**Kick-off: 500 t hydraulic telescopic gantry crane**

Machinery movers set transformers and presses where no fixed crane reaches. They want a gantry that their own crew can rig in a day or two. Our buyers are heavy-lift contractors with rental fleets. We expect to sell six a year, and the works cost should stay under €900,000 each.

What it must do:

- Lift 500 t on four points, 125 t each, with a proof test at 125 %. Customers bring 150 t shackles to RR-C-271 (pin 108 mm, jaw 140 mm).
- Set the points under load, 1.8 to 7.5 m apart across the machine and 3.5 to 10 m apart along it.
- Stand no higher than 8.1 m when lowered, to pass under roof trusses. From there, lift at least 5 m within 25 minutes, with the shackle pins reaching 9 m above the floor.
- Carry a load whose lugs are 5 m apart at least 8.5 m along the floor.
- Leave 8.5 m clear between the legs for a trailer, on a site of 14 by 21 m.
- Stand a side load of 2 % at full height, on firm ground levelled to 3 mm in a metre.
- Run on 400 V three-phase, 60 kW in all.
- Work outdoors in rain, and hold its load if a hose bursts or the power fails.
- Travel with its long members in 12 m containers (12.03 m inside). No lift on site may exceed 20 t.

We are a heavy fabrication and machine shop with electronics assembly, and we have foundry, forging, moulding, gear, sheet-metal, hydraulics and plating suppliers. Our saw takes 6 m, the press brake 3 m, and the plate-cutting table is 1.25 m wide.

---

## What 125 t does to one corner

Each point pulls 1.226 MN. With its share of beam, link and leg (about 24 t, estimated), a leg puts 1.46 MN on the ground. I add 2 % side load and 0.3° of lean, at which a tilt sensor stops the machine. Together they act as about 36.5 kN at the head, 10.7 m above the rail.

- Overturning: 36.5 kN × 10.7 m = about 390 kN m.
- Righting, on a 920 mm gauge: 1.46 MN × 0.46 m = about 670 kN m.
- Worst wheel: the side load moves 390 / 0.92 = 424 kN to one rail, so each of its four wheels carries (730 + 424) / 4 = 289 kN.

## Layout: two portals that move apart

Points that spread both ways call for two separate portals on common tracks. Each has two legs, one beam and two travelling links. Legs at 11 m centres leave 9.58 m clear between the track stops.

| Choice | Taken | Alternative, and why it loses |
|---|---|---|
| Lift | Two stages, 3.1 + 2.5 m | One 5 m stage needs 5.90 m closed (stroke, gland, piston, end and foot). Under 8.1 m there is room for 5.63 m. |
| Side load | Box booms round the cylinder | A bare 260/200 rod would see about 400 MPa at its foot in bending and compression. |
| Track | Twin beams, 920 gauge | One 400 mm beam rights only 1.46 × 0.2 = 290 kN m against 390. |
| Beam | Welded box, 1,035 × 520 | One HE 1000 B would reach about 460 MPa. |

## A leg that pushes straight and leans on its boxes

The cylinder stands inverted, with its rod bolted to the foot so that the ports never move. The first stage has a 300 bore around a 50 feed tube: 68,700 mm² × 240 bar × 0.97 = 1.6 MN. The second, with a 380 bore, gives the same at 145 bar. Lifting needs about 1.37 MN, and the 125 % test about 1.68 MN. The pump's cut-off at 270 bar allows 1.8 MN.

Boxes of 820, 730 and 650 mm carry the side load. At full lift they overlap by 1,035 and 1,235 mm. The lower pads are 825 mm apart, so the mouth pads take 36.5 × 6.08 / 0.825 + 36.5 = about 305 kN. Spread over two pads, that is 15 MPa. The pads are oil-filled PA6, shimmed to 1 mm of play. Those at the mouths run on stainless liners, those at the tails on the outer tube's inner wall. Pads at the mouths hang in carriers that lift out with the boom in place.

A lock valve bolted directly to the rod's foot holds each stage if a hose fails.

## A beam that may tilt

With the links together at mid-span, each eye is 4.815 m from its leg. 1.226 MN × 4.815 m = 5.9 MN m, and the section modulus is 31 × 10⁶ mm³: 190 MPa, or about 200 with dead weight. S355 of this thickness yields at 335.

Each beam sits on rockers that allow 2° each way. At 2° the beam's plan length shrinks by 6.7 mm, so the right rocker floats 10 mm each way and doesn't draw the legs together.

The link closes round the beam and hangs from four 240 mm rollers on 120 mm axles. Shared evenly, each bearing takes about 157 kN, 168 mm from the roller's edge: 155 MPa. The eye is 132 thick for the 140 jaw and has a 112 hole for the 108 pin. Its net section carries 58 MPa.

## Rolling under load

**Travel.** Eight wheels a leg sit in four rocking bogies, so the load follows an uneven rail. At 183 kN a guiding wheel presses with about 770 MPa, and the worst wheel on the other rail, whose groove is wider, with about 1,090. S355 starts to yield under line contact at about 635, so the wheels run on a 450 HB strip. With its webs taken as simple supports, a 35 mm top flange would reach about 320 MPa under the worst wheel, too near its yield of 345. The track has 45 mm: 320 × (35 / 45)² = 194 MPa, against 335 at this thickness. The bottom flange doesn't need it but is sawn from the same flat, so each track beam weighs about 1.1 t more than with 35 mm. One rail guides; wheels on the other float 12 mm each way.

Allowing 1 % for rolling and 0.5 % for slope, a leg needs 22 kN. Two 50 cc motors at 52 bar, through 80:1 gears, give about 45 kN.

**Side shift.** A loaded link needs about 22 kN: 12 for rolling, 7 for lean and 3 for the beam's sag. A 1.1 kW gearmotor of 1,000:1 drives all four rollers through gears and duplex chains and gives 35 kN.

## Steel for six machines a year

At this volume, dies and patterns don't pay within €900,000. That decides for stock flats, cut plate and welding. The lifting eyes, 24 a year, are cut and bored from plate, not forged.

| Pieces | Material | Process, and what it asks |
|---|---|---|
| Tracks, beams | S355 | Sawn flats, welded; lengths up to 6 m, seams away from mid-span |
| Wear strips | 450 HB steel | Sawn, preheated, welded |
| Sleeves, booms | S355 | Square tube, welded ends |
| Liners | 304 | Laser and brake, in two lengths |
| Frames, decks, links, eyes | S355 | Thick plate, cut; bearing seats bored after welding |
| Tank, shelves, pad carriers | S235 | Laser and brake |
| Cabinet walls, doors | DC01 | Laser-cut sheet; sides punched for louvres |
| Wheels, rollers, pins | 42CrMo4 | Turned |
| Gears | 42CrMo4 | Hobbed; one module and tooth count throughout |
| Pads | PA6 | Milled |

The cylinders are bought, as are the pump sets, gearmotors, bearings, rockers, reels, valves and sensors. We neither bore nor plate 4 m tubes.

## Oil, current and moving cables

Each leg is self-contained: hydraulics in the rear cabinet, electrics in the front. An 18 cc pump gives 26 l/min. At 240 bar that is 10.4 kW, within a 15 kW motor. Full lift draws about 400 l net, so the tank is filled with 560 l.

Hoses and cables run behind sills at the ladders. A spring reel feeds the beam, and another inside each link keeps its cable taut. Draw-wire encoders read height and link position. Laser sensors give each leg's true place, whatever its wheels slip.

## Rigging and service

1. In the works, weld the pedestals, then fit bogies, cylinder, booms, hydraulics and electrics.
2. On site, bolt each track's two 9.5 m sections together, bolt on the end stops and level the tracks.
3. Set the lowered legs on the tracks, between the stops.
4. Slide the links onto the beams, fit the beam stops and cable arms, clamp the beams on the legs, plug in and test.

Doors open onto the valves and the electrical box; the pump is behind a screwed cover below them. Hand holes in the well reach the lock valve and height encoder.

## Check against the brief

- **500 t, 125 t a point:** the cylinders push 1.6 MN against 1.37 and the beam sees 200 MPa of 335, with the points placed evenly about mid-span; the rollers' loads aren't shown yet. No leg may carry over 125 t, so with both links at one end a portal is limited to about 150 t.
- **Proof load:** the beam sees about 246 MPa of 335. The cylinders push 1.8 MN against 1.68, but the pads' friction has to be added to that sum; then to be tested.
- **Shackles:** met, 132 mm in the 140 jaw and a 112 hole for the 108 pin.
- **Point spacing:** met, 1.52 to 8.8 m across (1.8 to 7.5 asked) and 2.95 to 14.9 m along (3.5 to 10).
- **Lowered height:** met, 7.32 m of 8.1.
- **Lift:** met, 5.6 m against 5, with the shackle holes at 10.45 m against 9.
- **Lift time:** about 20 minutes by calculation; to be tested.
- **Carry:** met, 9.9 m against 8.5, with lugs 5 m apart.
- **Clear way and site:** met, 9.58 m clear against 8.5; 12.42 by 19 m overall on 14 by 21.
- **Side load and level:** to be tested. It is 670 against 390 kN m if both legs of a portal share the side load, but the floating head passes on its share only by friction or at the end of its 10 mm. Alone, the fixed leg would see (2 × 29 + 7.5) × 10.7 = about 700 kN m and tip. Its true share needs a sum first, with bending and pad play; the float or the gauge may have to change. Each leg stands alone across its track and would tip at about 2.6°, so levelling and the 0.3° cut-out are essential.
- **Supply:** met, 400 V; about 53 of 60 kW by calculation with all four legs lifting.
- **Rain:** drain holes and covers are provided; to be tested.
- **Hose burst, power failure:** lock valves and spring brakes; to be tested. There are no mechanical locks on the booms, so the load rests on oil. Whether long holds need such locks is still to be asked of the buyers.
- **Containers:** met; the 12.00 m beam has 30 mm to spare.
- **20 t lifts:** legs and dressed beams are estimated at 16 to 17 t; to be weighed. The whole machine comes to about 124.5 t without oil, by a sum of its pieces.
- **Rigging in a day or two:** to be tested.
- **€900,000:** not costed; quotes and shop hours have yet to be summed. Stock flats, cut plate, repeated gears and bought cylinders serve it.

One more point stays open. The link's four rollers have no equaliser and rely on seats bored in line, which don't follow the beam's sag. Each roller's load must be worked out before release; if an axle takes too much, the rollers need rocking pairs.

design.py (build123d, millimetres) builds the pieces and their assembly, and ends with product, the parts list, where each made piece names the folder of its shop programs. Its other words: bodies: what moves as one, the first standing still; joins: how the copies of a body hold; joints: a tree, each at 0 in the pose drawn; loops: pins that close a linkage; couples: gears, screws, belts and cables; cables: drawn only; order: each copy with the way it comes from, and how far; show: about six seconds of the product at work; carries: the load of its use; yearly: how many are made in a year; spec: the ratings, loads, sizes and flows of such a product; drives: what moves each axis; tools: tool points with their payload. Part 1 of 4:

FILE: design.py
"""Four-leg hydraulic telescopic gantry, 500 t: two portals on two twin-beam tracks. X along the beams, Y along the tracks."""
import math
from collections import defaultdict

from build123d import *


# ---------------------------------------------------------------- sizes
# Stock plate, named by its nearest millimetre
T2, T3, T5, T6, T10, T13, T16, T19, T25, T38, T51, T76, T102, T152 = 1.52, 3.04, 4.76, 6.35, 9.53, 12.7, 15.88, 19.05, 25.4, 38.1, 50.8, 76.2, 101.6, 152.4
SKIN, BOX_T = 2.28, T5  # covers and doors; the electrical box
LEAD_IN, PRESS, RING_FIT, SLIP, RUNNING = 1, 0.09, 0.04, 0.08, 0.25  # chamfer; interference, and that of a bearing ring; clearance, and that of a journal in its bush
FIT_UP = 0.1  # a cut opening is dressed to what is welded into it, and the weld fills the rest
CLEAR = {3: 3.2, 4: 4.5, 6: 6.6, 10: 11, 12: 13.5, 16: 17.5, 20: 22, 24: 26}  # clearance holes, ISO 273
THREAD_DEPTH, RELIEF = {6: 14, 10: 18, 12: 30, 20: 46, 24: 36}, 6  # blind threads; the groove at a thread's end
SENSOR, SENSOR_STUB, GASKET = 30, 40, 2  # the M30 barrel of a distance sensor; a flat gasket as squeezed

LEG_X, PORTAL_Y, LINK_X = 5500, (-4950, 2050), (-2550, 2175)
STROKE_1, STROKE_2, SWIVEL = 3100, 2500, 2

# Tracks
GAUGE, TRACK_L, TRACK_W, TRACK_H = 920, 19000, 400, 400
TRACK_FLANGE, TRACK_WEB, TRACK_BOX, TRACK_END, DIAPHRAGM = 45, 15, 320, 20, 15  # thicknesses
TRACK_LENGTHS = 4  # two butt-welded lengths make a section of 9.5 m, as the saw takes 6 m
TRACK_CUT = (TRACK_L - 2 * TRACK_END) / TRACK_LENGTHS
GUIDE_W, GUIDE_H = 30, 20
WEAR_STRIP = (170, 10)
TRACK_TOP = TRACK_H - WEAR_STRIP[1]
TRACK_WEB_H = TRACK_TOP - 2 * TRACK_FLANGE
FISH_PLATE, FISH_BOLTS, JOINT_BLOCK = (280, 240), (160, 140), 60  # the sections unbolt for a 12 m container
STOP_W, STOP_H, STOP_TOP, STOP_SHOULDER, STOP_DROP = 500, 225, 140, 60, 40
STOP_IN, STOP_GAP, STOP_HOLE, STOP_HOLE_AT, STOP_BOLT_X, STOP_FOOT = 410, 110, 50, (103, 98), 128, (80, 25)

# Sleeve and booms: square tube, with the facets on pressed corners and liners, as the brake takes 3 m
SLEEVE, BOOM_1, BOOM_2, BOOM_WALL, BOOM_R = 820, 730, 650, 20, 60
WALL = {SLEEVE: 25, BOOM_1: BOOM_WALL, BOOM_2: BOOM_WALL}
FOOT_Z, SLEEVE_TOP, BOOM_1_Z, BOOM_1_TOP, BOOM_2_Z, CAP_Z, CAP_TOP = 440, 5130, 4095, 8435, 7200, 10950, 11100
FOOT, FOOT_TOP, BOOM_2_TOP = SLEEVE + 30, FOOT_Z + T102, CAP_TOP - T102
COLLAR_0, COLLAR_1 = (1060, 900, 210), (950, 820, 185)
COLLAR_LIP, COLLAR_HOLE, COLLAR_HOLE_AT, COLLAR_RIBS = 10, 60, (68, 55), (-200, 0, 200)
CORNER_Z, CORNER_SEAM, CORNER_BEND = 2930, 190, 10
LINER_1_Z, LINER_2_Z, LINER_LEG, LINER_BEND = 4900, 8220, 120, 5
LINER_1_L, LINER_2_L = (BOOM_1_TOP - COLLAR_1[2] - LINER_1_Z) / 2, (CAP_Z - LINER_2_Z) / 2
TICK_PITCH, TICK_W, BOOM_TICKS, BEAM_TICKS = 100, 22, (185, 310), (105, 138, 178)
SCALE_1_W, SCALE_1_Z, SCALE_1_MARK = 494, (5130, 7165, 8245), 5215  # width, ends of the plates, a metre mark
SCALE_2_W, SCALE_2_Z, SCALE_2_MARK = 446, (8450, 10945), 8930
# The tubes are straightened to 1 mm over the stroke, and the oil-filled pads shimmed to their play at the tightest place
PAD_W, PAD_L, PAD_PLAY, SHIM, SPIGOT_D, SPIGOT_H, PEG_H, SPIGOT_PITCH = 60, 180, 1, T3, 25, 15, 3, 100
MOUTH_IN, TAIL_IN, MOUTH_PAD_X, TAIL_PAD_X = 115, 95, {SLEEVE: 282, BOOM_1: 258}, {BOOM_1: 275, BOOM_2: 235}  # all bear next to the corners
CARRIER_BEND, CARRIER_FLANGE, CARRIER_RIM = 6, 35, (15, 25)
DRAIN_D, DRAIN_PITCH = 25, 600  # rain that runs down the booms leaves through tail plate and foot plate
BOOM_GAP = (BOOM_1 - BOOM_2) / 2 - BOOM_WALL
SLEEVE_Z, HAND_HOLE, HAND_HOLE_Z = 990, (560, 240, 40), 810  # the sleeve stands on a well, open to both cabinets for lock valve and encoder
PORT_Z, PORT_X, PORT_D = 770, 70, 40
LOOP_D, LOOP_H, LOOP_OUT, LOOP_R, LOOP_Z, STILE_LOOP_Z = 14, 160, 105, 30, (3300, 4020, 4740), (1860, 2580)
RAIL, RAIL_Z = (70, 100, 5, 610), (3260, 3590)
REEL_D, REEL_HUB, REEL_W, REEL_AT, REEL_BOLTS, REEL_CORE = 690, 350, 110, (70, -780, 3280), 170, 660
REEL_PLATE, REEL_PLATE_UP = (260, 470), 110
REEL_REACH = -REEL_AT[1] - SLEEVE / 2 - T6 - RAIL[1] - T25

# Lift cylinder, inverted, as it stands extended; each stage has its own oil space, the upper one fed by a tube that slides in the rod
ROD_D, ROD_BORE, BORE_1, MIDDLE_D, BORE_2, BARREL_D, OIL_GAP = 260, 200, 300, 350, 380, 440, 0.2
ROD_FOOT_D, ROD_FOOT_TOP, ROD_FLAT, ROD_TOP, BARREL_Z = 340, 870, 140, 4900, 7650
GLAND_L, PISTON_L, BARREL_END, MIDDLE_FLANGE, SEAL, SEAL_GROOVE = 250, 200, 120, (480, 40), (10, 30), 8.5
MIDDLE_TOP = BOOM_2_TOP - BARREL_END - STROKE_2
FOOT_PCD, TAIL_PCD, CAP_PCD = 240, 425, 370
FEED_D, FEED_BORE, STAND_PIPE, FIRST_PORT_X, STAGE_VALVE_AT = 50, 30, 80, 70, (50, 40)
STAGE_AREA = math.pi * (BORE_1**2 - FEED_D**2) / 4, math.pi * BORE_2**2 / 4
STAGE_BAR = (240, 270), (145, 165)  # working and highest: the pump's cut-off and the stage relief valve each end the push at 1.8 MN
LOCK_VALVE, LOCK_BOLTS = (180, 140, 75), [(0, -45), (0, 45)]
WIRE_HOLE, ANCHOR_THREAD, ENCODER, ENCODER_BOLTS, ENCODER_AT = 20, 30, (90, 90, 100), [(-58, 0), (58, 0)], (200, -250)

# Head
CAP_WALL = 16
CAP_BAND = BOOM_2 + 2 * CAP_WALL
ROCKER, TRUNNIONS, ROCKER_Z, FLOAT, SOCKET_D, SOCKET_FLANGE, ROCKER_STUD = (160, 200), (24, 250), 11095, 20, 300, (420, 8), 50
HEADER, SEAT, CLAMP_BAR, CLAMP_HEEL, CLAMP_BOLT = (790, 60), (540, 780), (190, 25), (170, 60), (185, 295)
WASHER_D, STEADY_BAR, STEADY_Y = 116, (36, 80), 225

# Chassis and cabinets
CHASSIS_W, CHASSIS_L, DECK_TOP, SKIRT_Z, SKIRT_RETURN, SKIRT_BEND, BUFFER_Z = 1320, 2600, 680, 432, 350, 38, 515
DECK_Z, WELL = DECK_TOP - T51, (1124, 470)
BUFFER_BASE, BUFFER_D, BUFFER_L, BUFFER_STROKE, STUD_L = 125, 100, 100, 55, 12
LUG_L, LUG_HOLE = BUFFER_L - BUFFER_STROKE, 20  # two portals use up their buffers before the tow lugs meet
TRAVEL_SENSOR = (355, 545)  # it looks at the track's stop or at the other portal
FRAME_L, FRAME_TOP, FRAME_NOSE, HOSE_HOLE, HOSE_Y, HOSE_Z = 2480, 1130, 130, 90, 660, 835
CAB_W, CAB_BACK, CAB_FRONT, KNEE_Z, ROOF_Z, LEAN, EAVES = 1140, 420, 1257, 1680, 2920, 5.5, 25
CAB_IN, LOWER_H, UPPER_H = CAB_W - 2 * T3, KNEE_Z - DECK_TOP - 2, 1244
CAB_TOP_FRONT = CAB_FRONT - (ROOF_Z - KNEE_Z) * math.tan(math.radians(LEAN))
LOUVRE, LOUVRE_Y, LOUVRE_Z, LOUVRE_PITCH, LOUVRES = (290, 30, 8), 790, 1890, 102, 10
WINDOW, WINDOW_AT, SOCKET_X, SOCKET_Z, SOCKET_HOLE = (64, 145), (478, 2635), 490, (1050, 1110, 1170), 32
BUS_AT, BUS_HOLE, STOP_BUTTON_Y, STOP_BUTTON_Z, BUTTON_HOLE = (465, 1560), 20, 600, 1500, 22
DUCT_X, ROOF_HOLE_Y = 518, 600
DOOR_W, DOOR_H, DOOR_GAP, FRAME_RIM = 510, 760, 4, 75
HINGE_X, HINGE_Y, HINGE_LEAF, KNUCKLE = DOOR_W + DOOR_GAP, (105, 655), (40, 80, 4), 14
LATCH_X, LATCH_Y, LATCH, LATCH_PAN = 112, (85, 675), (130, 125), (90, 70)
SCREW_X, SCREW_ROW = 546, (-546, -256, 0, 256, 546)
LOWER_SCREWS = [(x, 25) for x in SCREW_ROW] + [(s * SCREW_X, y) for s in (-1, 1) for y in (490, 970)]
UPPER_SCREWS = [(x, 1190) for x in SCREW_ROW] + [(s * SCREW_X, y) for s in (-1, 1) for y in (28, 420, 800)]
STILE, STILE_WALL, RUNG_D, RUNG_Z, SILL_TOP, SHEET_BEND = 50, 4, 25, range(1390, 2900, 360), 1000, 5
RUNG_L = 2 * (CAB_BACK - STILE)

# Gears, wheels and bogies
MODULE, TEETH, GEAR_W, BACKLASH = 6, 35, 55, 0.5
CHAIN_PITCH, CHAIN_W, CHAIN_H, CHAIN_ROWS, TOOTH_W, CHAIN_LINKS, SPROCKET_TEETH = 25.4, 68, 21.1, 31.88, 15.8, 44, 23  # 16B-2, ISO 606
AXLE_PITCH, GEAR_CENTRES = (CHAIN_LINKS - SPROCKET_TEETH) / 2 * CHAIN_PITCH, MODULE * TEETH
ROOT_FILLET = [(0, 0.3), (0.12, 0.09), (0.38, 0)]  # as the hob leaves it: up from the root and out from the flank, in modules
GEAR_RISE = math.sqrt(GEAR_CENTRES**2 - (AXLE_PITCH / 2) ** 2)
WHEEL_D, WHEEL_W, WHEEL_HUB, WHEEL_BORE, GROOVE = 240, 130, 136, 114, (GUIDE_W + 4, GUIDE_H + 2)
FLOATING_GROOVE = GUIDE_W + 24  # one beam of a track guides; the other may lie 12 off the gauge
WHEEL_BEARING, RING_PROUD = (80, 140, 109), 3
SPLINE, GEAR_OFFSET = (8, 62, 72, 12), 1.5  # ISO 14; a gear clears the wheel beside it
END_PLAY, RING_GAP = 0.2, 0.5  # a shaft stands proud, so that its washer comes tight on it; a ring has room for the welded frame's tolerance
MOTOR_SHAFT, LINK_AXLE, AXLE_THREAD, WHEEL_KEY_L, WHEEL_KEY_Z = 80, 120, 22, 40, 4 - WHEEL_W / 2 - GEAR_W
KEYS = {LINK_AXLE: (32, 18, 11), WHEEL_HUB: (20, 8, 4)}  # width, height, depth in the shaft; DIN 6885
OUTER_CHEEK, INNER_CHEEK = WHEEL_W / 2 + RING_PROUD, -WHEEL_W / 2 - GEAR_W - RING_PROUD
BOGIE_W, SPACER_L = OUTER_CHEEK - INNER_CHEEK + 2 * T25, WHEEL_W + GEAR_W - WHEEL_BEARING[2]
AXLE_Z, AXLE_HEAD, LOCK_NUT, CHEEK_R = TRACK_H + WHEEL_D / 2, (100, 8), (98, 18), (80, 100)
NUT_THREAD, AXLE_L, FIXTURE_HOLES = 75, BOGIE_W + LOCK_NUT[1] + 1, [(0, -45), (-110, 300), (110, 300)]
TRAVEL_FLANGE, TRAVEL_PCD, TRAVEL_SPIGOT, TRAVEL_L, TRAVEL_REACH = (280, 22), 240, 150, 440, T25 + RING_PROUD + GEAR_W - GEAR_OFFSET
PIVOT_Y, PIVOT_Z, PIVOT_CAP = 975, 965, (210, 75)
PIVOT_D, PIVOT_HEAD, PIVOT_PCD, BOSS_D, PIVOT_BUSH = 120, (140, 12), 84, 190, (140, 180)
CHEEK_LEAN = math.degrees(math.atan2(AXLE_PITCH / 2 + CHEEK_R[0] - CHEEK_R[1], PIVOT_Z - AXLE_Z + CHEEK_R[1] - CHEEK_R[0]))
ROCK_STOP, ROCK_STOP_R, ROCK_GAP, ROCK_STOP_UP = 65, 3, 1.5, 200  # a bogie rocks 0.4 degrees each way, so a wheel rises 2 at most
ROCK_STOPS = [Pos(s * (AXLE_PITCH / 2 + CHEEK_R[0]), AXLE_Z + CHEEK_R[0]) * Rot(0, 0, s * CHEEK_LEAN) * Pos(s * (ROCK_STOP / 2 + ROCK_GAP), ROCK_STOP_UP) for s in (-1, 1)]

# Hydraulic station and electrical box
SHELF_W, SHELF_BACK, SHELF_FRONT, PUMP_SHELF_FRONT, HOSE_SLOT = 930, 430, 1050, 1240, (200, 150)
POST_L, TANK_POST_L, TANK_POSTS, BOX_POST_X = 600, 460, (860, 400), 395
SHELF_TOP = FRAME_TOP + T13
TANK, TANK_Y, TANK_BEND, TANK_Z = (1080, 560, 1100), 725, 8, SHELF_TOP + TANK_POST_L  # 630 l, filled with 560; at full lift 155 l stand 270 deep
RETURN_X, LEAK_X, BREATHER_X, SUCTION_X, OIL_DRAIN_AT, BAFFLE_H = 400, (120, 240), -330, -330, (-150, 200), 200
CLEAN_OUT, CLEAN_OUT_AT, PROBE_AT, FILTER_AT = (280, 324, 350), (-295, 480), (450, 150), (320, 580)  # opening, screws and cover to DIN 24339; x and height on the tank
CLEAN_OUT_SCREWS, STRAINER, SUCTION_STUB = [tuple(q.position)[:2] for q in PolarLocations(CLEAN_OUT[1] / 2, 6)], (140, 90), 55
COOLER, COOLER_AT, COOLER_BOLTS, COOLER_DUCT = (280, 280, 160), (280, 1095), [(-160, 0), (160, 0)], 250  # it blows down between the side frames, out through the deck
PUMP_AT, PUMP_FEET, PUMP_AXIS, MOUNT = (110, TANK_Y), (254, 254), 160, (60, 40)  # feet of IEC 160 L
MANIFOLD, MANIFOLD_Z, CAVITY_X, MANIFOLD_BOLTS = (200, 120, 110), 1850, (-60, 0, 60), [(-30, 42), (30, 42)]
GALLERY, CAVITY = {"B": 27, "P": 47, "A": 67, "T": 87}, [(20.5, 34), (19, 54), (17.5, 74), (16, 94)]  # depths under the valve face; steps of a cavity
CAVITY_MOUTH = 25  # the O-ring's seat of ISO 7789, as a plain countersink
ADAPTOR_L, SUCTION_L, DIP_PIPE = 25, 90, (34, 1020, 28)
BOX, BOX_Y, BOX_Z, BOX_FLANGE, PANEL, PANEL_AT, LID_EARTH_Y = (860, 620, 160), 890, SHELF_TOP + POST_L, 35, (190, 130, 30), (155, -20), -40
BOX_SCREWS = [(x, s * (BOX[1] / 2 + 22)) for x in range(-390, 391, 260) for s in (-1, 1)]
PANEL_SCREWS = [(i * (PANEL[0] / 2 + 8), j * (PANEL[1] / 2 + 8)) for i in (-1, 1) for j in (-1, 1)]
DIN_L, DIN_Y, DIN_SCREW_X, EARTH_X = 560, (200, 20, -170), (-268, 268), -340
ISOLATOR_AT, ISOLATOR = (-190, DIN_Y[0]), (100, 110, 90)
BOARD, BOARD_HOLES, BOARD_AT, STANDOFF = (120, 80, 1.6), (110, 70), (352, 20), 12
CHANNEL_X, SUPPLY_X, SIGNAL_X, PLUG_Y, PLUG_H = (-18, 0, 18, 36), -46, 20, 27, 10  # the plugs on the board
ENTRY, ENTRY_X, ENTRY_OUT = (700, 50), range(-325, 326, 50), 60

# Header beam
BEAM_L, BEAM_H, BEAM_W, BEAM_Z, BEAM_BOX = 12000, 1035, 520, 11235, 300
BEAM_FLANGE, BEAM_WEB = 50, 25
BOTTOM_SPLICE, WEB_SPLICE, TOP_SPLICE, WELD_BEVEL = 3000, 2500, 2100, 25  # from mid-span; 105 MPa cross the bottom seam at 125 t a leg
BEAM_DIAPHRAGMS = [0] + [s * x for s in (-1, 1) for x in (920, 1840, 2760, 3680, 4600, LEG_X, BEAM_L / 2 - 20)]
HEADER_Z = BEAM_Z - T38 - HEADER[1]
BEAM_SCALE, BEAM_SCALE_Z, TICK_FOOT, SCALE_BAR = (2000, 225), 58, 22, 3
BEAM_STOP_X, BEAM_STOP, BEAM_STOP_BASE, BEAM_STOP_BOLTS, LINK_BUFFER_Z = 5290, (130, 180), (130, 180), [(45, -45), (45, 45)], 140
ARM_X, ARM, ARM_FOOT, ARM_BOLT_X, JUNCTION = LEG_X - REEL_AT[0] - REEL_CORE / 2, 100, (220, 80, 25), 82, (104, 110, 150)
FEED_CABLE, RISER, SADDLE_X, SADDLE_Z, GLAND = 12, (5900, 175), (5380, 5800), 620, 20  # the feed climbs the beam beyond the reach of the link
ARM_WALL, ARM_Y, JUNCTION_SCREWS = 8, BEAM_W / 2 - ARM_FOOT[1] / 2, [(-35, 100), (35, 100)]
ARM_L = -REEL_AT[1] - JUNCTION[1] / 2 - BEAM_W / 2 + ARM_FOOT[1]

# Link: x along the beam, y up from the beam's top, z across it toward the gearmotor
LINK_W, LINK_TIP, LINK_TOP, LINK_EAVE, LINK_WAIST, LINK_NECK, LINK_BOTTOM, LINK_IN = 1300, 572, 550, 378, -125, 1110, -1630, 290
LINK_OUT, HOOD_X, HOOD_BEND = LINK_IN + T38, LINK_W / 2 - 15, 48
EDGE_BAR = (27, 38)  # welded to the side plates, as the cutting table is 1250 wide
ROLLER_L, ROLLER_X = 290, [k * AXLE_PITCH for k in (-1.5, -0.5, 0.5, 1.5)]
IDLER_Y = WHEEL_D / 2 + GEAR_RISE
PINION_Y, NOTCH_D = IDLER_Y + GEAR_CENTRES, 140
DRIVE_HOLES_X, DRIVE_HOLES_Y = (160, 255), (412, 510)
DRIVE_SHELF, DRIVE_FOOT, DRIVE_DEPTH = (470, 230), 355, 215
OVAL_H, OVAL_COVER, OVAL_DEPTH, OVAL_SCREW_Z = 224, 224.4, 120, 15
LINK_BEARING, BLOCK_Z, BLOCK_BORE, BLOCK_MOUTH = (120, 180, 46), 280, 164, (181, 19)
SEAT_DEPTH = BLOCK_Z + T76 - LINK_IN + RING_GAP
LINK_AXLE_Z, CHAIN_Z, SPROCKET_END, SPROCKET_HUB, ROLLER_KEY_L = LINK_IN + LINK_BEARING[2], 393, 417, 148, 100
SPROCKET_D, AXLE_END = CHAIN_PITCH / math.sin(math.pi / SPROCKET_TEETH) - CHAIN_H, SPROCKET_END - RING_GAP  # the axle ends short, so that its bolts clamp all that is on it
SPACER_D, GEAR_SPACER, IDLER_PIN, IDLER_BORE, MOTOR_NOSE = 140, 20, 80, 100, 100
GEAR_Z = LINK_IN - GEAR_SPACER - GEAR_W
IDLER_COLLAR = LINK_OUT - T51 - GEAR_Z - GEAR_W - GEAR_OFFSET - END_PLAY
LINK_REEL, LINK_REEL_AT, LINK_REEL_SCREWS, FAIRLEAD, FAIRLEAD_AT = (220, 150, 130), (290, 370), 120, 25, (55, -40)  # rim, core and width
LINK_SENSOR = (55, 40)
LINK_REACH = T38 + GEAR_SPACER + GEAR_W
GUIDE_AT, GUIDE_WINDOW, GUIDE_FLANGE, GUIDE_BOLT_X, GUIDE_ROLLER = (540, -25), (96, 62), (160, 85, 12), 66, (84, 28)
GUIDE_Z = BEAM_W / 2 + 1 + GUIDE_ROLLER[0] / 2
STRIKER, STRIKER_Z, LINK_ENCODER = (40, 220), 170, (200, 55)
CROSS_TOP, EYE_PIN_Y, EYE_HOLE_Y, EYE_W, EYE_T, EYE_HOLE = -1090, -1400, -1820, 280, 132, 112  # for a 150 t shackle to RR-C-271: jaw 140, pin 108
EYE_PLAY, CROSS_H, CROSS_FIXTURE = 0.25, 500, (440, 280)  # a side, in the bored holes; pin and eye hang down by it
TAPER = math.degrees(math.atan2((LINK_NECK - LINK_TIP) / 2, LINK_WAIST - LINK_BOTTOM))
PIN_HATCH, PIN_HATCH_Y = (160, 190, 210), (EYE_PIN_Y - LINK_BOTTOM) / math.cos(math.radians(TAPER))  # the pin is drawn through it: hole, screws and cover

X, Y, Z = Vector(1, 0, 0), Vector(0, 1, 0), Vector(0, 0, 1)
ON, UNDER, FOOTED = (Align.CENTER, Align.CENTER, Align.MIN), (Align.CENTER, Align.CENTER, Align.MAX), (Align.CENTER, Align.MIN)
CUT = Mode.SUBTRACT


# ---------------------------------------------------------------- stock forms
def both(points):
    """A symmetric outline from its right half."""
    return [*points, *[(-x, y) for x, y in reversed(points)]]


def corners(w, h):
    return [(i * w / 2, j * h / 2) for i in (-1, 1) for j in (-1, 1)]


def bolt_circle(pcd):
    return corners(pcd / math.sqrt(2), pcd / math.sqrt(2))


def flat_bar(w, h, length, holes=(), d=0):
    """A sawn flat along z, drilled through h at each (x, z)."""
    with BuildPart() as p:
        with BuildSketch():
            Rectangle(w, h)
        extrude(amount=length)
        if holes:
            with Locations(*[Plane.XZ * Pos(x, z) for x, z in holes]):
                Hole(d / 2, h)
    return p.part


def box_tube(w, h, wall, length, r):
    with BuildPart() as p:
        with BuildSketch():
            RectangleRounded(w, h, r)
            RectangleRounded(w - 2 * wall, h - 2 * wall, r - wall, mode=CUT)
        extrude(amount=length)
    return p.part


def round_bar(d, length, bore=0):
    with BuildPart() as p:
        with BuildSketch():
            Circle(d / 2)
            if bore:
                Circle(bore / 2, mode=CUT)
        extrude(amount=length)
    return p.part


def round_flange(d, t, bore, hole, places):
    with BuildPart() as p:
        add(round_bar(d, t, bore))
        with Locations(*places):
            Hole(hole / 2, t)
    return p.part


def outline(points):
    with BuildSketch() as s:
        with BuildLine():
            Polyline(*points, close=True)
        make_face()
    return s.sketch


def plate(points, t, *holes):
    """A cut plate on z = 0; each group of holes is (diameter, places)."""
    with BuildPart() as p:
        extrude(outline(points), amount=t, dir=Z)
        for d, places in holes:
            with Locations(*places):
                Hole(d / 2, t)
    return p.part


def oblong(w, y0, y1):
    return both([(w / 2, y0), (w / 2, y1)])


def turned(profile, lead_ins=()):
    """The half section (r, z) of a round piece, with a chamfer at the corners whose numbers are given."""
    with BuildSketch(Plane.XZ) as s:
        with BuildLine():
            Polyline(*profile, close=True)
        make_face()
        if lead_ins:
            chamfer([s.vertices().sort_by_distance((*profile[k], 0))[0] for k in lead_ins], LEAD_IN)
    return s.sketch


def revolved(profile, lead_ins=()):
    with BuildPart() as p:
        revolve(turned(profile, lead_ins), Axis.Z)
    return p.part


def folded(points, t, r):
    """The section of a folded sheet: one face runs along the points, the metal lies to their right, r is the inside radius."""
    line = [Vector(*q) for q in points]
    ways = [(b - a).normalized() for a, b in zip(line, line[1:])]
    sides = [w.cross(Z) for w in (ways[0], *ways, ways[-1])]
    far = [q + (a + b) * (t / (1 + a.dot(b))) for q, a, b in zip(line, sides, sides[1:])]
    with BuildSketch() as s:
        with BuildLine():
            Polyline(*far, *reversed(line), close=True)
        make_face()
        for near, off, a, b in zip(line[1:], far[1:], ways, ways[1:]):
            inner, outer = (near, off) if a.cross(b).Z > 0 else (off, near)
            fillet(s.vertices().sort_by_distance(inner)[0], r)
            fillet(s.vertices().sort_by_distance(outer)[0], r + t)
    return s.sketch


# ---------------------------------------------------------------- tracks
def make_track_flange():
    return flat_bar(TRACK_W, TRACK_FLANGE, TRACK_CUT)


def make_track_end_flange():
    return flat_bar(TRACK_W, TRACK_FLANGE, TRACK_CUT, [(s * STOP_BOLT_X, STOP_IN - TRACK_END) for s in (-1, 1)], 24)


def make_track_web():
    return flat_bar(TRACK_WEB_H, TRACK_WEB, TRACK_CUT)


def make_track_joint_web():
    return flat_bar(TRACK_WEB_H, TRACK_WEB, TRACK_CUT, both([(FISH_BOLTS[1] / 2, TRACK_CUT - FISH_BOLTS[0] / 2)]), CLEAR[24])


def make_track_joint_block():
    across = TRACK_BOX - 2 * TRACK_WEB
    with BuildPart() as p:
        Box(across, JOINT_BLOCK, TRACK_WEB_H)
        with Locations(*[Plane((x, 0, z), z_dir=X * x) for x, z in corners(across, FISH_BOLTS[1])]):
            add(tapped(24), mode=CUT)
    return p.part


def make_fish_plate():
    return plate(oblong(FISH_PLATE[0], -FISH_PLATE[1] / 2, FISH_PLATE[1] / 2), T16, (CLEAR[24], corners(*FISH_BOLTS)))


def make_wear_strip():
    return flat_bar(*WEAR_STRIP, TRACK_CUT)


def make_track_diaphragm():
    return flat_bar(TRACK_BOX - 2 * TRACK_WEB, DIAPHRAGM, TRACK_WEB_H)


def make_track_end_plate():
    return flat_bar(TRACK_W, TRACK_END, TRACK_H)


def make_guide_bar():
    return flat_bar(GUIDE_W, GUIDE_H, TRACK_CUT)


def make_track_stop_plate():
    bar, strip, rail, flange = GUIDE_W / 2 + 2, WEAR_STRIP[0] / 2 + 2, WEAR_STRIP[1] + 2, TRACK_W / 2 + 2
    half = [(bar, rail + GUIDE_H), (bar, rail), (strip, rail), (strip, 0), (flange, 0), (flange, -STOP_DROP),
            (STOP_W / 2, -STOP_DROP), (STOP_W / 2, STOP_SHOULDER), (STOP_TOP / 2, STOP_H)]
    return plate(both(half), T25, (STOP_HOLE, both([STOP_HOLE_AT])))


def make_track_stop_foot():
    return flat_bar(*STOP_FOOT, STOP_GAP, [(0, STOP_GAP / 2)], CLEAR[24])


def make_gusset():
    return plate([(0, 0), (95, 0), (95, 20), (20, 165), (0, 165)], T13)


# ---------------------------------------------------------------- sleeve, booms and collars
def carrier_screws(size):
    """In the end of each wall, over its two pads."""
    wall, pad = size - WALL[size], 2 * MOUTH_PAD_X[size]
    return corners(wall, pad) + corners(pad, wall)


def boom_tube(size, length, mouth=False, tail=False):
    """A square tube, tapped at its mouth for the pad carriers and reamed at its tail for the pads' spigots."""
    with BuildPart() as p:
        with BuildSketch():
            RectangleRounded(size, size, BOOM_R)
            RectangleRounded(size - 2 * WALL[size], size - 2 * WALL[size], BOOM_R - WALL[size], mode=CUT)
        extrude(amount=length)
        if tail:
            with Locations(Plane.XZ, Plane.YZ), Locations(*both([(TAIL_PAD_X[size], TAIL_IN)])), GridLocations(0, SPIGOT_PITCH, 1, 2):
                Hole(SPIGOT_D / 2, size)
        if mouth:
            with Locations((0, 0, length)), Locations(*carrier_screws(size)):
                add(tapped(10), mode=CUT)
    return p.part


def make_sleeve():
    return boom_tube(SLEEVE, SLEEVE_TOP - SLEEVE_Z, mouth=True)


def make_well_side():
    return plate(oblong(SLEEVE, FOOT_TOP, SLEEVE_Z), T25)


def make_well_front():
    with BuildPart() as p:
        with BuildSketch():
            add(outline(oblong(SLEEVE - 2 * T25, FOOT_TOP, SLEEVE_Z)))
            with Locations((0, HAND_HOLE_Z)):
                RectangleRounded(*HAND_HOLE, mode=CUT)
        extrude(amount=T25, dir=Z)
    return p.part


def make_first_boom():
    return boom_tube(BOOM_1, BOOM_1_TOP - BOOM_1_Z, mouth=True, tail=True)


def make_second_boom():
    return boom_tube(BOOM_2, BOOM_2_TOP - BOOM_2_Z, tail=True)


def facet(size):
    """The ends of the 45 degree facet that touches a tube's round corner."""
    half, leg = size / 2, BOOM_R * (2 - math.sqrt(2))
    return [(half, half - leg), (half - leg, half)]


def make_sleeve_corner():
    with BuildPart() as p:
        section = folded([(SLEEVE / 2, CORNER_SEAM), *facet(SLEEVE), (CORNER_SEAM, SLEEVE / 2)], T6, CORNER_BEND)
        extrude(section, amount=SLEEVE_TOP - COLLAR_0[2] - CORNER_Z, dir=Z)
    return p.part


def liner(size, length):
    """A stainless slideway that wraps one face and two corners of a boom."""
    with BuildPart() as p:
        extrude(folded(both([(size / 2, size / 2 - LINER_LEG), *facet(size)]), T3, LINER_BEND), amount=length, dir=Z)
    return p.part


def make_first_liner():
    return liner(BOOM_1, LINER_1_L)


def make_second_liner():
    return liner(BOOM_2, LINER_2_L)


def boom_scale(width, z0, z1, mark):
    """Paint would fill shallow ticks, so they are cut right through, down to the liner"""
    ticks = [z for z in range(z0 + 30, z1 - 30) if (z - mark) % TICK_PITCH == 0]
    with BuildPart() as p:
        with BuildSketch():
            Rectangle(width, z1 - z0, align=FOOTED)
            with Locations(*[(0, z - z0) for z in ticks]):
                Rectangle(BOOM_TICKS[0], TICK_W, mode=CUT)
            with Locations(*[(0, z - z0) for z in ticks if (z - mark) % 1000 == 0]):
                Rectangle(BOOM_TICKS[1], TICK_W, mode=CUT)
        extrude(amount=T2)
    return p.part


def make_lower_scale():
    return boom_scale(SCALE_1_W, *SCALE_1_Z[:2], SCALE_1_MARK)


def make_middle_scale():
    return boom_scale(SCALE_1_W, *SCALE_1_Z[1:], SCALE_1_MARK)


def make_upper_scale():
    return boom_scale(SCALE_2_W, *SCALE_2_Z, SCALE_2_MARK)


def slide_pad(t, spigot):
    with BuildPart() as p:
        Box(PAD_L, PAD_W, t, align=UNDER)
        with GridLocations(SPIGOT_PITCH, 0, 2, 1):
            Cylinder((SPIGOT_D + PRESS) / 2, spigot, align=ON)
        chamfer(p.edges().group_by(Axis.Z)[-1] + p.edges().group_by(Axis.Z)[0], LEAD_IN)
    return p.part


def make_mouth_pad():
    return slide_pad(BOOM_GAP - T3 - SHIM - PAD_PLAY, PEG_H)


def make_tail_pad():
    return slide_pad(BOOM_GAP - SHIM - PAD_PLAY, SPIGOT_H)


def make_pad_shim():
    return plate(oblong(PAD_L, -PAD_W / 2, PAD_W / 2), SHIM, (SPIGOT_D + RUNNING, both([(SPIGOT_PITCH / 2, 0)])))


def pad_carrier(size):
    """It hangs in a tube's mouth with two pads in its windows, and lifts out with them while the boom stays in"""
    section = folded([(CARRIER_FLANGE, 0), (-CARRIER_BEND, 0), (-CARRIER_BEND, -MOUTH_IN - PAD_L / 2 - CARRIER_RIM[1])], T6, CARRIER_BEND)
    half = MOUTH_PAD_X[size] + PAD_W / 2 + CARRIER_RIM[0]
    with BuildPart() as p:
        extrude(Plane.XY.offset(-half) * section, amount=2 * half, dir=Z)
        with Locations((-CARRIER_BEND, -MOUTH_IN, MOUTH_PAD_X[size]), (-CARRIER_BEND, -MOUTH_IN, -MOUTH_PAD_X[size])):
            Box(4 * T6, PAD_L - PRESS, PAD_W - PRESS, mode=CUT)
        with Locations(Plane.XZ * Pos(WALL[size] / 2, 0)), GridLocations(0, 2 * MOUTH_PAD_X[size], 1, 2):
            Hole(CLEAR[10] / 2, T6)
    return p.part


def make_sleeve_pad_carrier():
    return pad_carrier(SLEEVE)


def make_boom_pad_carrier():
    return pad_carrier(BOOM_1)


def collar_ring(collar, size):
    with BuildPart() as p:
        with BuildSketch():
            RectangleRounded(*collar[:2], COLLAR_LIP)
            RectangleRounded(size, size, BOOM_R - 2, mode=CUT)
        extrude(amount=T19)
    return p.part


def collar_face(collar):
    w, _, h = collar
    return plate(oblong(w - 2 * COLLAR_LIP, 0, h - 2 * T19), T19, (COLLAR_HOLE, both([(w / 2 - COLLAR_HOLE_AT[0], COLLAR_HOLE_AT[1])])))


def collar_rib(collar, size):
    inner, outer, h = size / 2, collar[0] / 2 - COLLAR_LIP, collar[2] - 2 * T19
    return plate([(inner, 0), (outer, 0), (outer, h), (inner, h)], T19)


def make_sleeve_collar_ring():
    return collar_ring(COLLAR_0, SLEEVE)


def make_sleeve_collar_face():
    return collar_face(COLLAR_0)


def make_sleeve_collar_rib():
    return collar_rib(COLLAR_0, SLEEVE)


def make_boom_collar_ring():
    return collar_ring(COLLAR_1, BOOM_1)


def make_boom_collar_face():
    return collar_face(COLLAR_1)


def make_boom_collar_rib():
    return collar_rib(COLLAR_1, BOOM_1)


def tube_end(size, t, bore, pcd, bolt, wire_hole=False, encoder=False, anchor=False, drained=True):
    """A plate that closes a tube and is bolted to one member of the cylinder"""
    with BuildPart() as p:
        with BuildSketch():
            RectangleRounded(size, size, BOOM_R)
            if bore:
                Circle(bore / 2, mode=CUT)
        extrude(amount=t)
        with Locations(*bolt_circle(pcd)):
            Hole(CLEAR[bolt] / 2, t)
        if drained:
            with GridLocations(DRAIN_PITCH, DRAIN_PITCH, 2, 2):
                Hole(DRAIN_D / 2, t)
        with Locations((*ENCODER_AT, t)):
            if wire_hole:
                Hole(WIRE_HOLE / 2, t)
            if anchor:
                Hole(10, ANCHOR_THREAD)
                Hole(8.75, t)
            if encoder:
                with Locations(*ENCODER_BOLTS):
                    add(tapped(6), mode=CUT)
    return p.part


def tapped(d):
    """A blind tapped hole down from z = 0: the thread, the core hole under it and the drill's point."""
    pitch, depth = {6: 1, 10: 1.5, 12: 1.75, 20: 2.5, 24: 3}[d], THREAD_DEPTH[d]
    core, floor = round(d - pitch, 1) / 2, depth + 3 * pitch
    return revolved([(0, 0), (d / 2, 0), (d / 2, -depth), (core, -depth), (core, -floor), (0, -floor - 0.6 * core)])


def make_foot_plate():
    return tube_end(FOOT, T102, 0, FOOT_PCD, 24, encoder=True)


def make_tail_plate():
    return tube_end(BOOM_1 - BOOM_WALL, T25, ROD_FOOT_D + 10, TAIL_PCD, 24, wire_hole=True)


def make_cap_plate():
    return tube_end(BOOM_2 - BOOM_WALL, T102, SOCKET_D + 2, CAP_PCD, 20, anchor=True, drained=False)


def make_cap_band():
    return box_tube(CAP_BAND, CAP_BAND, CAP_WALL, CAP_TOP - CAP_Z, 2 * CAP_WALL)


def make_steady_bar():
    return round_bar(*STEADY_BAR)


def make_grab_loop():
    with BuildPart() as p:
        with BuildLine(Plane.XZ):
            FilletPolyline(*both([(LOOP_H / 2, 0), (LOOP_H / 2, LOOP_OUT)]), radius=LOOP_R)
        with BuildSketch(), Locations((LOOP_H / 2, 0)):
            Circle(LOOP_D / 2)
        sweep()
    return p.part


def make_reel_rail():
    return box_tube(*RAIL, 2 * RAIL[2])


def make_reel_plate():
    w, h = REEL_PLATE
    return plate(oblong(w, REEL_PLATE_UP - h / 2, REEL_PLATE_UP + h / 2), T25, (16, corners(REEL_BOLTS, REEL_BOLTS)))


# ---------------------------------------------------------------- head
def make_header_plate():
    return flat_bar(*HEADER, HEADER[0], [(0, HEADER[0] / 2)], ROCKER_STUD)


def make_seat_plate():
    return plate(oblong(SEAT[0], -SEAT[1] / 2, SEAT[1] / 2), T38, (WASHER_D + 20, [(0, 0)]), (24, corners(2 * CLAMP_BOLT[0], 2 * CLAMP_BOLT[1])))


def make_retaining_washer():
    return round_bar(WASHER_D, T10, CLEAR[20])


def make_clamp_bar():
    across = SEAT[1] / 2 - CLAMP_BAR[0] / 2 - CLAMP_BOLT[1]
    return flat_bar(*CLAMP_BAR, SEAT[0], [(across, SEAT[0] / 2 + s * CLAMP_BOLT[0]) for s in (-1, 1)], CLEAR[24])


def make_clamp_heel():
    return flat_bar(CLAMP_HEEL[1], BEAM_FLANGE, CLAMP_HEEL[0])


# ---------------------------------------------------------------- chassis
def make_deck():
    with BuildPart() as p:
        extrude(outline(oblong(CHASSIS_W, -CHASSIS_L / 2, -SLEEVE / 2)), amount=T51, dir=Z)
        with BuildSketch(), Locations((0, -PIVOT_Y)):
            RectangleRounded(*WELL, 10)  # the well for two bogies
        extrude(amount=T51, mode=CUT)
    return p.part


def make_step_plate():
    return plate(oblong(SLEEVE, SLEEVE / 2, CHASSIS_W / 2), T51)


def make_step_rib():
    toe = FOOT / 2
    return plate([(toe, SKIRT_Z), (CHASSIS_W / 2 - 10, SKIRT_Z), (CHASSIS_W / 2 - 10, DECK_Z), (SLEEVE / 2, DECK_Z), (SLEEVE / 2, FOOT_TOP + 25), (toe, FOOT_TOP)], T51)


def make_side_frame():
    notch = [(PIVOT_Y - y, DECK_TOP + z) for y, z in both([(70, 0), (35, 35)])]  # over the pinion's bolt
    half = [*notch, (FRAME_L / 2, DECK_TOP), (FRAME_L / 2, FRAME_TOP - FRAME_NOSE), (FRAME_L / 2 - FRAME_NOSE, FRAME_TOP)]
    with BuildPart() as p:
        add(plate(both(half), T51, (BOSS_D + FIT_UP, both([(PIVOT_Y, PIVOT_Z)])), (HOSE_HOLE, both([(HOSE_Y, HOSE_Z)]))))
        with BuildSketch(), Locations(*both([(PIVOT_Y, 0)])), Locations(*ROCK_STOPS):
            RectangleRounded(ROCK_STOP + FIT_UP, ROCK_STOP + FIT_UP, ROCK_STOP_R)
        extrude(amount=T51, mode=CUT)
    return p.part


def make_rock_stop():
    with BuildPart() as p:
        with BuildSketch():
            RectangleRounded(ROCK_STOP, ROCK_STOP, ROCK_STOP_R)
        extrude(amount=BOGIE_W)
    return p.part


def make_pivot_boss():
    bore, length = PIVOT_BUSH[0] / 2, OUTER_CHEEK - INNER_CHEEK - 0.6
    return revolved([(bore, 0), (BOSS_D / 2, 0), (BOSS_D / 2, length), (bore, length)], range(4))


def make_skirt():
    front, side, height = -CHASSIS_L / 2, CHASSIS_W / 2, BUFFER_Z - SKIRT_Z
    with BuildPart() as p:
        extrude(folded(both([(side, front + SKIRT_RETURN), (side, front)]), T19, SKIRT_BEND), amount=DECK_Z - SKIRT_Z, dir=Z)
        with Locations(Plane.XZ.offset(-front)), Locations(*both([(GAUGE / 2, height)])):
            Hole(6, T19)
        with Locations(Plane.XZ.offset(-front) * Pos(TRAVEL_SENSOR[0], TRAVEL_SENSOR[1] - SKIRT_Z)):
            Hole(SENSOR / 2, T19)
        with Locations(Plane.YZ * Pos(front + SKIRT_RETURN / 2, height)), GridLocations(0, 70, 1, 2):
            Hole(9, side)
    return p.part


def make_tow_lug():
    return plate([(0, -75), (LUG_L, -35), (LUG_L, 35), (0, 75)], T19, (LUG_HOLE, [(LUG_HOLE, 0)]))


# ---------------------------------------------------------------- bogies and gears
def cheek(motor):
    low, top, rise = *CHEEK_R, PIVOT_Z - AXLE_Z
    with BuildPart() as p:
        with BuildSketch() as s:
            add(outline(both([(AXLE_PITCH / 2 + low, -low), (AXLE_PITCH / 2 + low, low), (top, rise + top)])))
            fillet(s.vertices(), 60)
        extrude(amount=T25)
        with GridLocations(AXLE_PITCH, 0, 2, 1):
            Hole(WHEEL_BEARING[0] / 2, T25)
        with Locations((0, rise)):
            Hole(PIVOT_D / 2, T25)
        if motor:
            with Locations((0, GEAR_RISE)):
                Hole(TRAVEL_SPIGOT / 2, T25)
        chamfer([e for w in p.faces().sort_by(Axis.Z)[-1].inner_wires() for e in w.edges()], LEAD_IN)
        with Locations(*FIXTURE_HOLES):
            Hole(CLEAR[6] / 2, T25)
        if motor:
            with Locations((0, GEAR_RISE)), Locations(*bolt_circle(TRAVEL_PCD)):
                Hole(8, T25)
    return p.part


def make_bogie_cheek():
    return cheek(motor=False)


def make_motor_cheek():
    return cheek(motor=True)


def grooved_wheel(groove_w):
    rim, side, hub, seat = WHEEL_D / 2, WHEEL_W / 2, (WHEEL_HUB + PRESS) / 2, WHEEL_W / 2 - WHEEL_BEARING[2]
    groove, floor, (key_w, _, key_depth) = groove_w / 2, WHEEL_D / 2 - GROOVE[1], KEYS[WHEEL_HUB]
    housing = (WHEEL_BEARING[1] - RING_FIT) / 2
    profile = [(WHEEL_BORE / 2, -side - GEAR_W), (hub, -side - GEAR_W), (hub, -side), (rim, -side), (rim, -groove), (floor, -groove), (floor, groove),
               (rim, groove), (rim, side), (housing, side), (housing, seat), (WHEEL_BORE / 2, seat)]
    with BuildPart() as p:
        revolve(turned(profile, (1, 3, 8, 9)), Axis.Z)
        with BuildSketch(Plane.YZ.offset(WHEEL_HUB / 2 - key_depth)), Locations((0, WHEEL_KEY_Z + WHEEL_KEY_L / 2)):
            SlotOverall(WHEEL_KEY_L, key_w, rotation=90)
        extrude(amount=2 * key_depth, mode=CUT)
    return p.part


def make_wheel():
    return grooved_wheel(GROOVE[0])


def make_floating_wheel():
    return grooved_wheel(FLOATING_GROOVE)


def make_wheel_axle():
    (head, head_h), shank, thread = AXLE_HEAD, (WHEEL_BEARING[0] - SLIP / 2) / 2, NUT_THREAD / 2  # M75 x 2 for a KMFE 15 nut
    end = -AXLE_L
    relief = end + AXLE_THREAD + RELIEF
    return revolved([(0, head_h), (head / 2, head_h), (head / 2, 0), (shank, 0), (shank, relief), (thread - 1.5, relief), (thread - 1.5, relief - RELIEF),
                     (thread, relief - RELIEF), (thread, end), (0, end)], (1, 4, 8))


def spacer(shaft, d, length):
    bore = shaft / 2 + 0.25
    return revolved([(bore, 0), (d / 2, 0), (d / 2, length), (bore, length)], range(4))


def make_wheel_spacer():
    return spacer(WHEEL_BEARING[0], AXLE_HEAD[0], SPACER_L)


def make_pivot_pin():
    (head, head_h), shank, length = PIVOT_HEAD, (PIVOT_D - SLIP) / 2, BOGIE_W + 0.2
    with BuildPart() as p:
        revolve(turned([(0, -head_h), (head / 2, -head_h), (head / 2, 0), (shank, 0), (shank, length), (0, length)], (1, 4)), Axis.Z)
        with Locations((0, 0, length)), Locations(*bolt_circle(PIVOT_PCD)):
            add(tapped(12), mode=CUT)
    return p.part


def make_pivot_cap():
    d, h = PIVOT_CAP
    with BuildPart() as p:
        revolve(turned([(0, 0), (d / 2, 0), (d / 2, h - 6), (d / 2 - 6, h), (0, h)], (1,)), Axis.Z)
        with Locations(*bolt_circle(PIVOT_PCD)):
            Hole(CLEAR[12] / 2, h)
    return p.part


def keyway_top(bore):
    """How far a hub's keyway reaches from the axis."""
    _, height, depth = KEYS[bore]
    return bore / 2 + height - depth + 0.4


def spline(play=0):
    """The outline of a straight-sided spline's ribs; its roots lie inside the bore."""
    count, minor, major, width = SPLINE
    rib = [(minor / 2 - 3, -1), (major / 2 - 5 * play, -1), (major / 2 - 5 * play, 1), (minor / 2 - 3, 1)]
    return [tuple(Vector(r, s * (width - play) / 2).rotate(Axis.Z, 360 * k / count))[:2] for k in range(count) for r, s in rib]


def gear(bore, fit=0, keyed=True, splined=False):
    """An involute spur gear of 20 degrees, with a tooth on +x."""
    pitch, pressure = GEAR_CENTRES / 2, math.radians(20)
    base, root, tip = pitch * math.cos(pressure), pitch - 1.25 * MODULE, pitch + MODULE
    toe = ROOT_FILLET[0][1] * MODULE

    def flank(r, tooth, side, wider=0):
        roll = math.acos(min(base / r, 1))
        half = (math.pi * MODULE / 2 - BACKLASH) / (2 * pitch) + math.tan(pressure) - pressure - math.tan(roll) + roll
        angle = 2 * math.pi * tooth / TEETH + side * (half + wider / r)
        return r * math.cos(angle), r * math.sin(angle)

    with BuildPart() as p:
        with BuildSketch():
            with BuildLine():
                for k in range(TEETH):
                    for side in (-1, 1):
                        ThreePointArc(*[flank(root + up * MODULE, k, side, out * MODULE) for up, out in ROOT_FILLET])
                        ThreePointArc(*[flank(r, k, side) for r in (root + ROOT_FILLET[-1][0] * MODULE, pitch, tip)])
                    Line(flank(tip, k, -1), flank(tip, k, 1))
                    Line(flank(root, k, 1, toe), flank(root, k + 1, -1, toe))
            make_face()
            Circle((bore + fit) / 2, mode=CUT)
        extrude(amount=GEAR_W, dir=Z)
        chamfer([e for e in p.edges() if e.is_closed], LEAD_IN)
        if keyed:
            Box(keyway_top(bore), KEYS[bore][0], GEAR_W, align=(Align.MIN, Align.CENTER, Align.MIN), mode=CUT)
        if splined:
            extrude(outline(spline()), amount=GEAR_W, dir=Z, mode=CUT)
    return p.part


def make_wheel_gear():
    return gear(WHEEL_HUB)


def make_pinion():
    return gear(SPLINE[1], keyed=False, splined=True)


def make_axle_gear():
    return gear(LINK_AXLE, SLIP)


def make_idler_gear():
    return gear(IDLER_BORE, keyed=False)


# ---------------------------------------------------------------- cabinets and ladders
def side_outline(hand):
    """A cabinet's side as it lies on the punch: x is the height, y the distance from the leg's middle, to either hand."""
    return [(z, hand * y) for z, y in ((DECK_TOP, CAB_BACK), (ROOF_Z, CAB_BACK), (ROOF_Z, CAB_TOP_FRONT), (KNEE_Z, CAB_FRONT), (DECK_TOP, CAB_FRONT))]

def louvre_hood():
    length, width, height = LOUVRE
    with BuildPart() as p:
        with BuildSketch(Plane.YZ.offset(-width / 2)):
            Trapezoid(length, height, 45, align=FOOTED)
        extrude(amount=width)
        split(bisect_by=Plane((width / 2, 0, 0), z_dir=(height, 0, width)), keep=Keep.BOTTOM)
    return p.part


def cabinet_side(hand):
    rows = [(LOUVRE_Z + k * LOUVRE_PITCH, hand * LOUVRE_Y) for k in range(LOUVRES)]
    hood = louvre_hood()
    with BuildPart() as p:
        extrude(outline(side_outline(hand)), amount=T3, dir=Z)
        with Locations((PIVOT_Z, hand * PIVOT_Y)):
            Hole(PIVOT_CAP[0] / 2 + 2, T3)
        if hand > 0:
            with Locations((STOP_BUTTON_Z, STOP_BUTTON_Y)):
                Hole(BUTTON_HOLE / 2, T3)
        with Locations(*[(x, y, T3) for x, y in rows]):
            add(hood)
        with Locations(*rows):
            add(hood, mode=CUT)
    return p.part


def make_right_cabinet_side():
    return cabinet_side(1)


def make_left_cabinet_side():
    return cabinet_side(-1)


def make_cabinet_back():
    inner, outer = SLEEVE / 2 - 2, SLEEVE / 2 + T51 + 2  # notched for the side frames and the ducts behind the sills
    half = [(inner, DECK_TOP), (inner, FRAME_TOP + 2), (outer, FRAME_TOP + 2), (outer, SILL_TOP - 10), (DUCT_X, SILL_TOP - 10), (DUCT_X, DECK_TOP),
            (CAB_IN / 2, DECK_TOP), (CAB_IN / 2, ROOF_Z)]
    with BuildPart() as p:
        with BuildSketch():
            add(outline(both(half)))
            with Locations(*both([WINDOW_AT])):
                RectangleRounded(*WINDOW, 5, mode=CUT)
            with Locations(*both([(SOCKET_X, z) for z in SOCKET_Z])):
                Circle(SOCKET_HOLE / 2, mode=CUT)
            with Locations(*both([BUS_AT])):
                Circle(BUS_HOLE / 2, mode=CUT)
            with Locations((0, HAND_HOLE_Z)):
                RectangleRounded(*HAND_HOLE, mode=CUT)
        extrude(amount=T3, dir=Z)
    return p.part


def make_cabinet_roof():
    return plate(oblong(CAB_W + 2 * EAVES, -round(CAB_TOP_FRONT) - EAVES, -SLEEVE / 2 - 1), T5, (PORT_D, [(0, -ROOF_HOLE_Y)]))


def cabinet_frame(height, openings, screws):
    with BuildPart() as p:
        with BuildSketch():
            Rectangle(CAB_IN, height, align=FOOTED)
            for y0, y1 in openings:
                with Locations((0, y0)):
                    RectangleRounded(CAB_IN - 2 * FRAME_RIM, y1 - y0, 10, align=FOOTED, mode=CUT)
        extrude(amount=T13)
        with Locations(*screws):
            Hole(5, T13)
    return p.part


def make_lower_frame():
    return cabinet_frame(LOWER_H, [(50, LOWER_H - 40)], LOWER_SCREWS)


def make_upper_frame():
    return cabinet_frame(UPPER_H, [(25, DOOR_H - 20), (DOOR_H + 40, UPPER_H - 90)], UPPER_SCREWS)


def make_lower_cover():
    return plate(oblong(CAB_W, 2, LOWER_H), SKIN, (CLEAR[10], LOWER_SCREWS))


def make_upper_cover():
    jamb = HINGE_X + DOOR_GAP / 2
    return plate(both([(jamb, DOOR_H + DOOR_GAP), (jamb, 2), (CAB_W / 2, 2), (CAB_W / 2, UPPER_H)]), SKIN, (CLEAR[10], UPPER_SCREWS))


def door(latched):
    with BuildPart() as p:
        with BuildSketch():
            with Locations((0, 2)):
                RectangleRounded(DOOR_W, DOOR_H - 2, 3, align=FOOTED)
            if latched:
                with Locations(*[(LATCH_X - HINGE_X / 2, y) for y in LATCH_Y]):
                    Rectangle(*LATCH_PAN, mode=CUT)
        extrude(amount=SKIN)
    return p.part


def make_plain_door():
    return door(latched=False)


def make_latch_door():
    return door(latched=True)


def make_door_strip():  # behind the latched door, which so holds the other shut
    return plate(oblong(40, 40, DOOR_H - 35), SKIN)


def make_ladder_stile():
    return box_tube(STILE, STILE, STILE_WALL, ROOF_Z - DECK_TOP - 5, 2 * STILE_WALL)


def make_ladder_rung():
    return round_bar(RUNG_D, RUNG_L)


def make_sill():
    face = CAB_W / 2 - 10
    with BuildPart() as p:
        extrude(folded([(SLEEVE / 2 + T51, SILL_TOP), (face, SILL_TOP), (face, DECK_TOP)], T6, CORNER_BEND), amount=RUNG_L, dir=Z)
    return p.part


# ---------------------------------------------------------------- hydraulic station and electrical box
def make_shelf():
    return plate(oblong(SHELF_W, SHELF_BACK, SHELF_FRONT), T13)


def make_pump_shelf():
    with BuildPart() as p:
        with BuildSketch():
            add(outline(oblong(SHELF_W, SHELF_BACK, PUMP_SHELF_FRONT)))
            with Locations(COOLER_AT):
                RectangleRounded(COOLER_DUCT, COOLER_DUCT, 20, mode=CUT)
            with Locations((-20, COOLER_AT[1])):
                RectangleRounded(*HOSE_SLOT, 20, mode=CUT)
        extrude(amount=T13, dir=Z)
        for at, bolts in ((PUMP_AT, corners(*PUMP_FEET)), (COOLER_AT, COOLER_BOLTS)):
            with Locations(at), Locations(*bolts):
                Hole(6, T13)
    return p.part


def make_post():
    return box_tube(STILE, STILE, STILE_WALL, POST_L, 2 * STILE_WALL)


def make_tank_post():
    return box_tube(STILE, STILE, STILE_WALL, TANK_POST_L, 2 * STILE_WALL)


def make_tank_shell():
    length, width, height = TANK
    with BuildPart() as p:
        extrude(folded([(width / 2, 0), (-width / 2, 0), (-width / 2, height)], T5, TANK_BEND), amount=length, dir=Z)
        with Locations(Plane.XZ * Pos(0, length / 2 + SUCTION_X)):
            Hole(PORT_D / 2, T5)
        with Locations(Plane.XZ * Pos(OIL_DRAIN_AT[1], length / 2 + OIL_DRAIN_AT[0])):
            Hole(DRAIN_D / 2, T5)
    return p.part


def make_tank_front():
    return plate(oblong(TANK[0], T5, TANK[2]), T5, (CLEAN_OUT[0], [CLEAN_OUT_AT]), (DRAIN_D, [PROBE_AT]))


def make_tank_ring():
    return round_flange(CLEAN_OUT[2] + 10, T13, CLEAN_OUT[0], 10, CLEAN_OUT_SCREWS)


def make_probe_boss():
    return round_bar(60, T16, 22)


def make_tank_baffle():  # between return and suction; water and sludge pass its cut corners to the drain
    half = TANK[1] / 2 - T5
    return plate(both([(half - 40, T5), (half, T5 + 40), (half, BAFFLE_H)]), T5)


def make_tank_end():
    _, width, height = TANK
    with BuildPart() as p:
        with BuildSketch() as s:
            add(outline(oblong(width - 2 * T5, T5, height)))
            fillet(s.vertices().group_by(Axis.Y)[0].sort_by(Axis.X)[0], TANK_BEND + 1)
        extrude(amount=T5, dir=Z)
    return p.part


def make_tank_lid():
    length, width, _ = TANK
    return plate(oblong(length, -width / 2 - 8, width / 2 + 8), T16, (22, [(x, 0) for x in (RETURN_X, *LEAK_X, BREATHER_X)]))


def make_dip_pipe():
    return round_bar(*DIP_PIPE)


def make_manifold_pad():
    return plate(oblong(MANIFOLD[0], -MANIFOLD[1] / 2, MANIFOLD[1] / 2 + 30), T25, (12, MANIFOLD_BOLTS))


def manifold_ports():
    """Mouth, direction, core diameter, depth, thread and its length, for each cavity and oil way."""
    w, h, t = MANIFOLD
    cavities = [((x, 0, t), -Z, d, depth, 22 if d > 20 else None, 17) for x in CAVITY_X for d, depth in CAVITY]
    galleries = [((s * w / 2, 0, t - GALLERY[k]), X * -s, 10.5, w / 2, 12, 15) for s in (-1, 1) for k in "PT"]
    services = [((x, -h / 2, t - GALLERY[k]), Y, 10.5, h / 2, 12, 15) for x in CAVITY_X[::2] for k in "AB"]
    return cavities + galleries + services


def make_manifold():  # its faces are ground, for the seals of adaptors, plugs and cartridges
    with BuildPart() as p:
        Box(*MANIFOLD, align=ON)
        with Locations(*MANIFOLD_BOLTS):
            Hole(CLEAR[12] / 2, MANIFOLD[2])
        for mouth, way, core, depth, thread, length in manifold_ports():
            with Locations(Plane(mouth, z_dir=way)):
                add(revolved([(0, 0), (core / 2, 0), (core / 2, depth), (0, depth + 0.3 * core)]), mode=CUT)
                if thread:
                    Cylinder(thread / 2, length, align=ON, mode=CUT)
        with Locations(*[(x, 0, MANIFOLD[2]) for x in CAVITY_X]):
            Cone(0, CAVITY_MOUTH / 2, CAVITY_MOUTH / 2, align=UNDER, mode=CUT)
    return p.part


def make_box_shell():
    w, h, depth = BOX
    hat = both([(h / 2 + BOX_FLANGE, depth - BOX_T), (h / 2, depth - BOX_T), (h / 2, 0)])
    with BuildPart() as p:
        extrude(Plane.YZ.offset(-w / 2) * folded(hat, BOX_T, SHEET_BEND), amount=w, dir=X)
        with Locations(*BOX_SCREWS, *[(x, y) for x in DIN_SCREW_X for y in DIN_Y]):
            Hole(2, depth)
        with Locations(BOARD_AT), Locations(*corners(*BOARD_HOLES)):
            Hole(2.1, BOX_T)
        with Locations((0, -h / 2, ENTRY_OUT)):
            Box(ENTRY[0], 4 * BOX_T, ENTRY[1], mode=CUT)
    return p.part


def make_box_end():
    return plate(oblong(BOX[1], 0, BOX[2]), T3)


def make_box_lid():
    w, h, _ = BOX
    with BuildPart() as p:
        add(plate(oblong(w + 2 * T3, -h / 2 - BOX_FLANGE, h / 2 + BOX_FLANGE), T3, (CLEAR[4], BOX_SCREWS), (BUTTON_HOLE, [ISOLATOR_AT])))
        with Locations(PANEL_AT):
            Box(PANEL[0] + 1, PANEL[1] + 1, PANEL[2], mode=CUT)
            with Locations(*PANEL_SCREWS):
                Hole(CLEAR[4] / 2, T3)
    return p.part


def make_lid_gasket():
    w, h, _ = BOX
    with BuildPart() as p:
        add(plate(oblong(w + 2 * T3, -h / 2 - BOX_FLANGE, h / 2 + BOX_FLANGE), GASKET, (CLEAR[4], BOX_SCREWS)))
        Box(w - 20, h, 4 * GASKET, mode=CUT)
    return p.part


def make_valve_driver_board():
    w, h, t = BOARD
    return plate(oblong(w, -h / 2, h / 2), t, (CLEAR[3], corners(*BOARD_HOLES)))
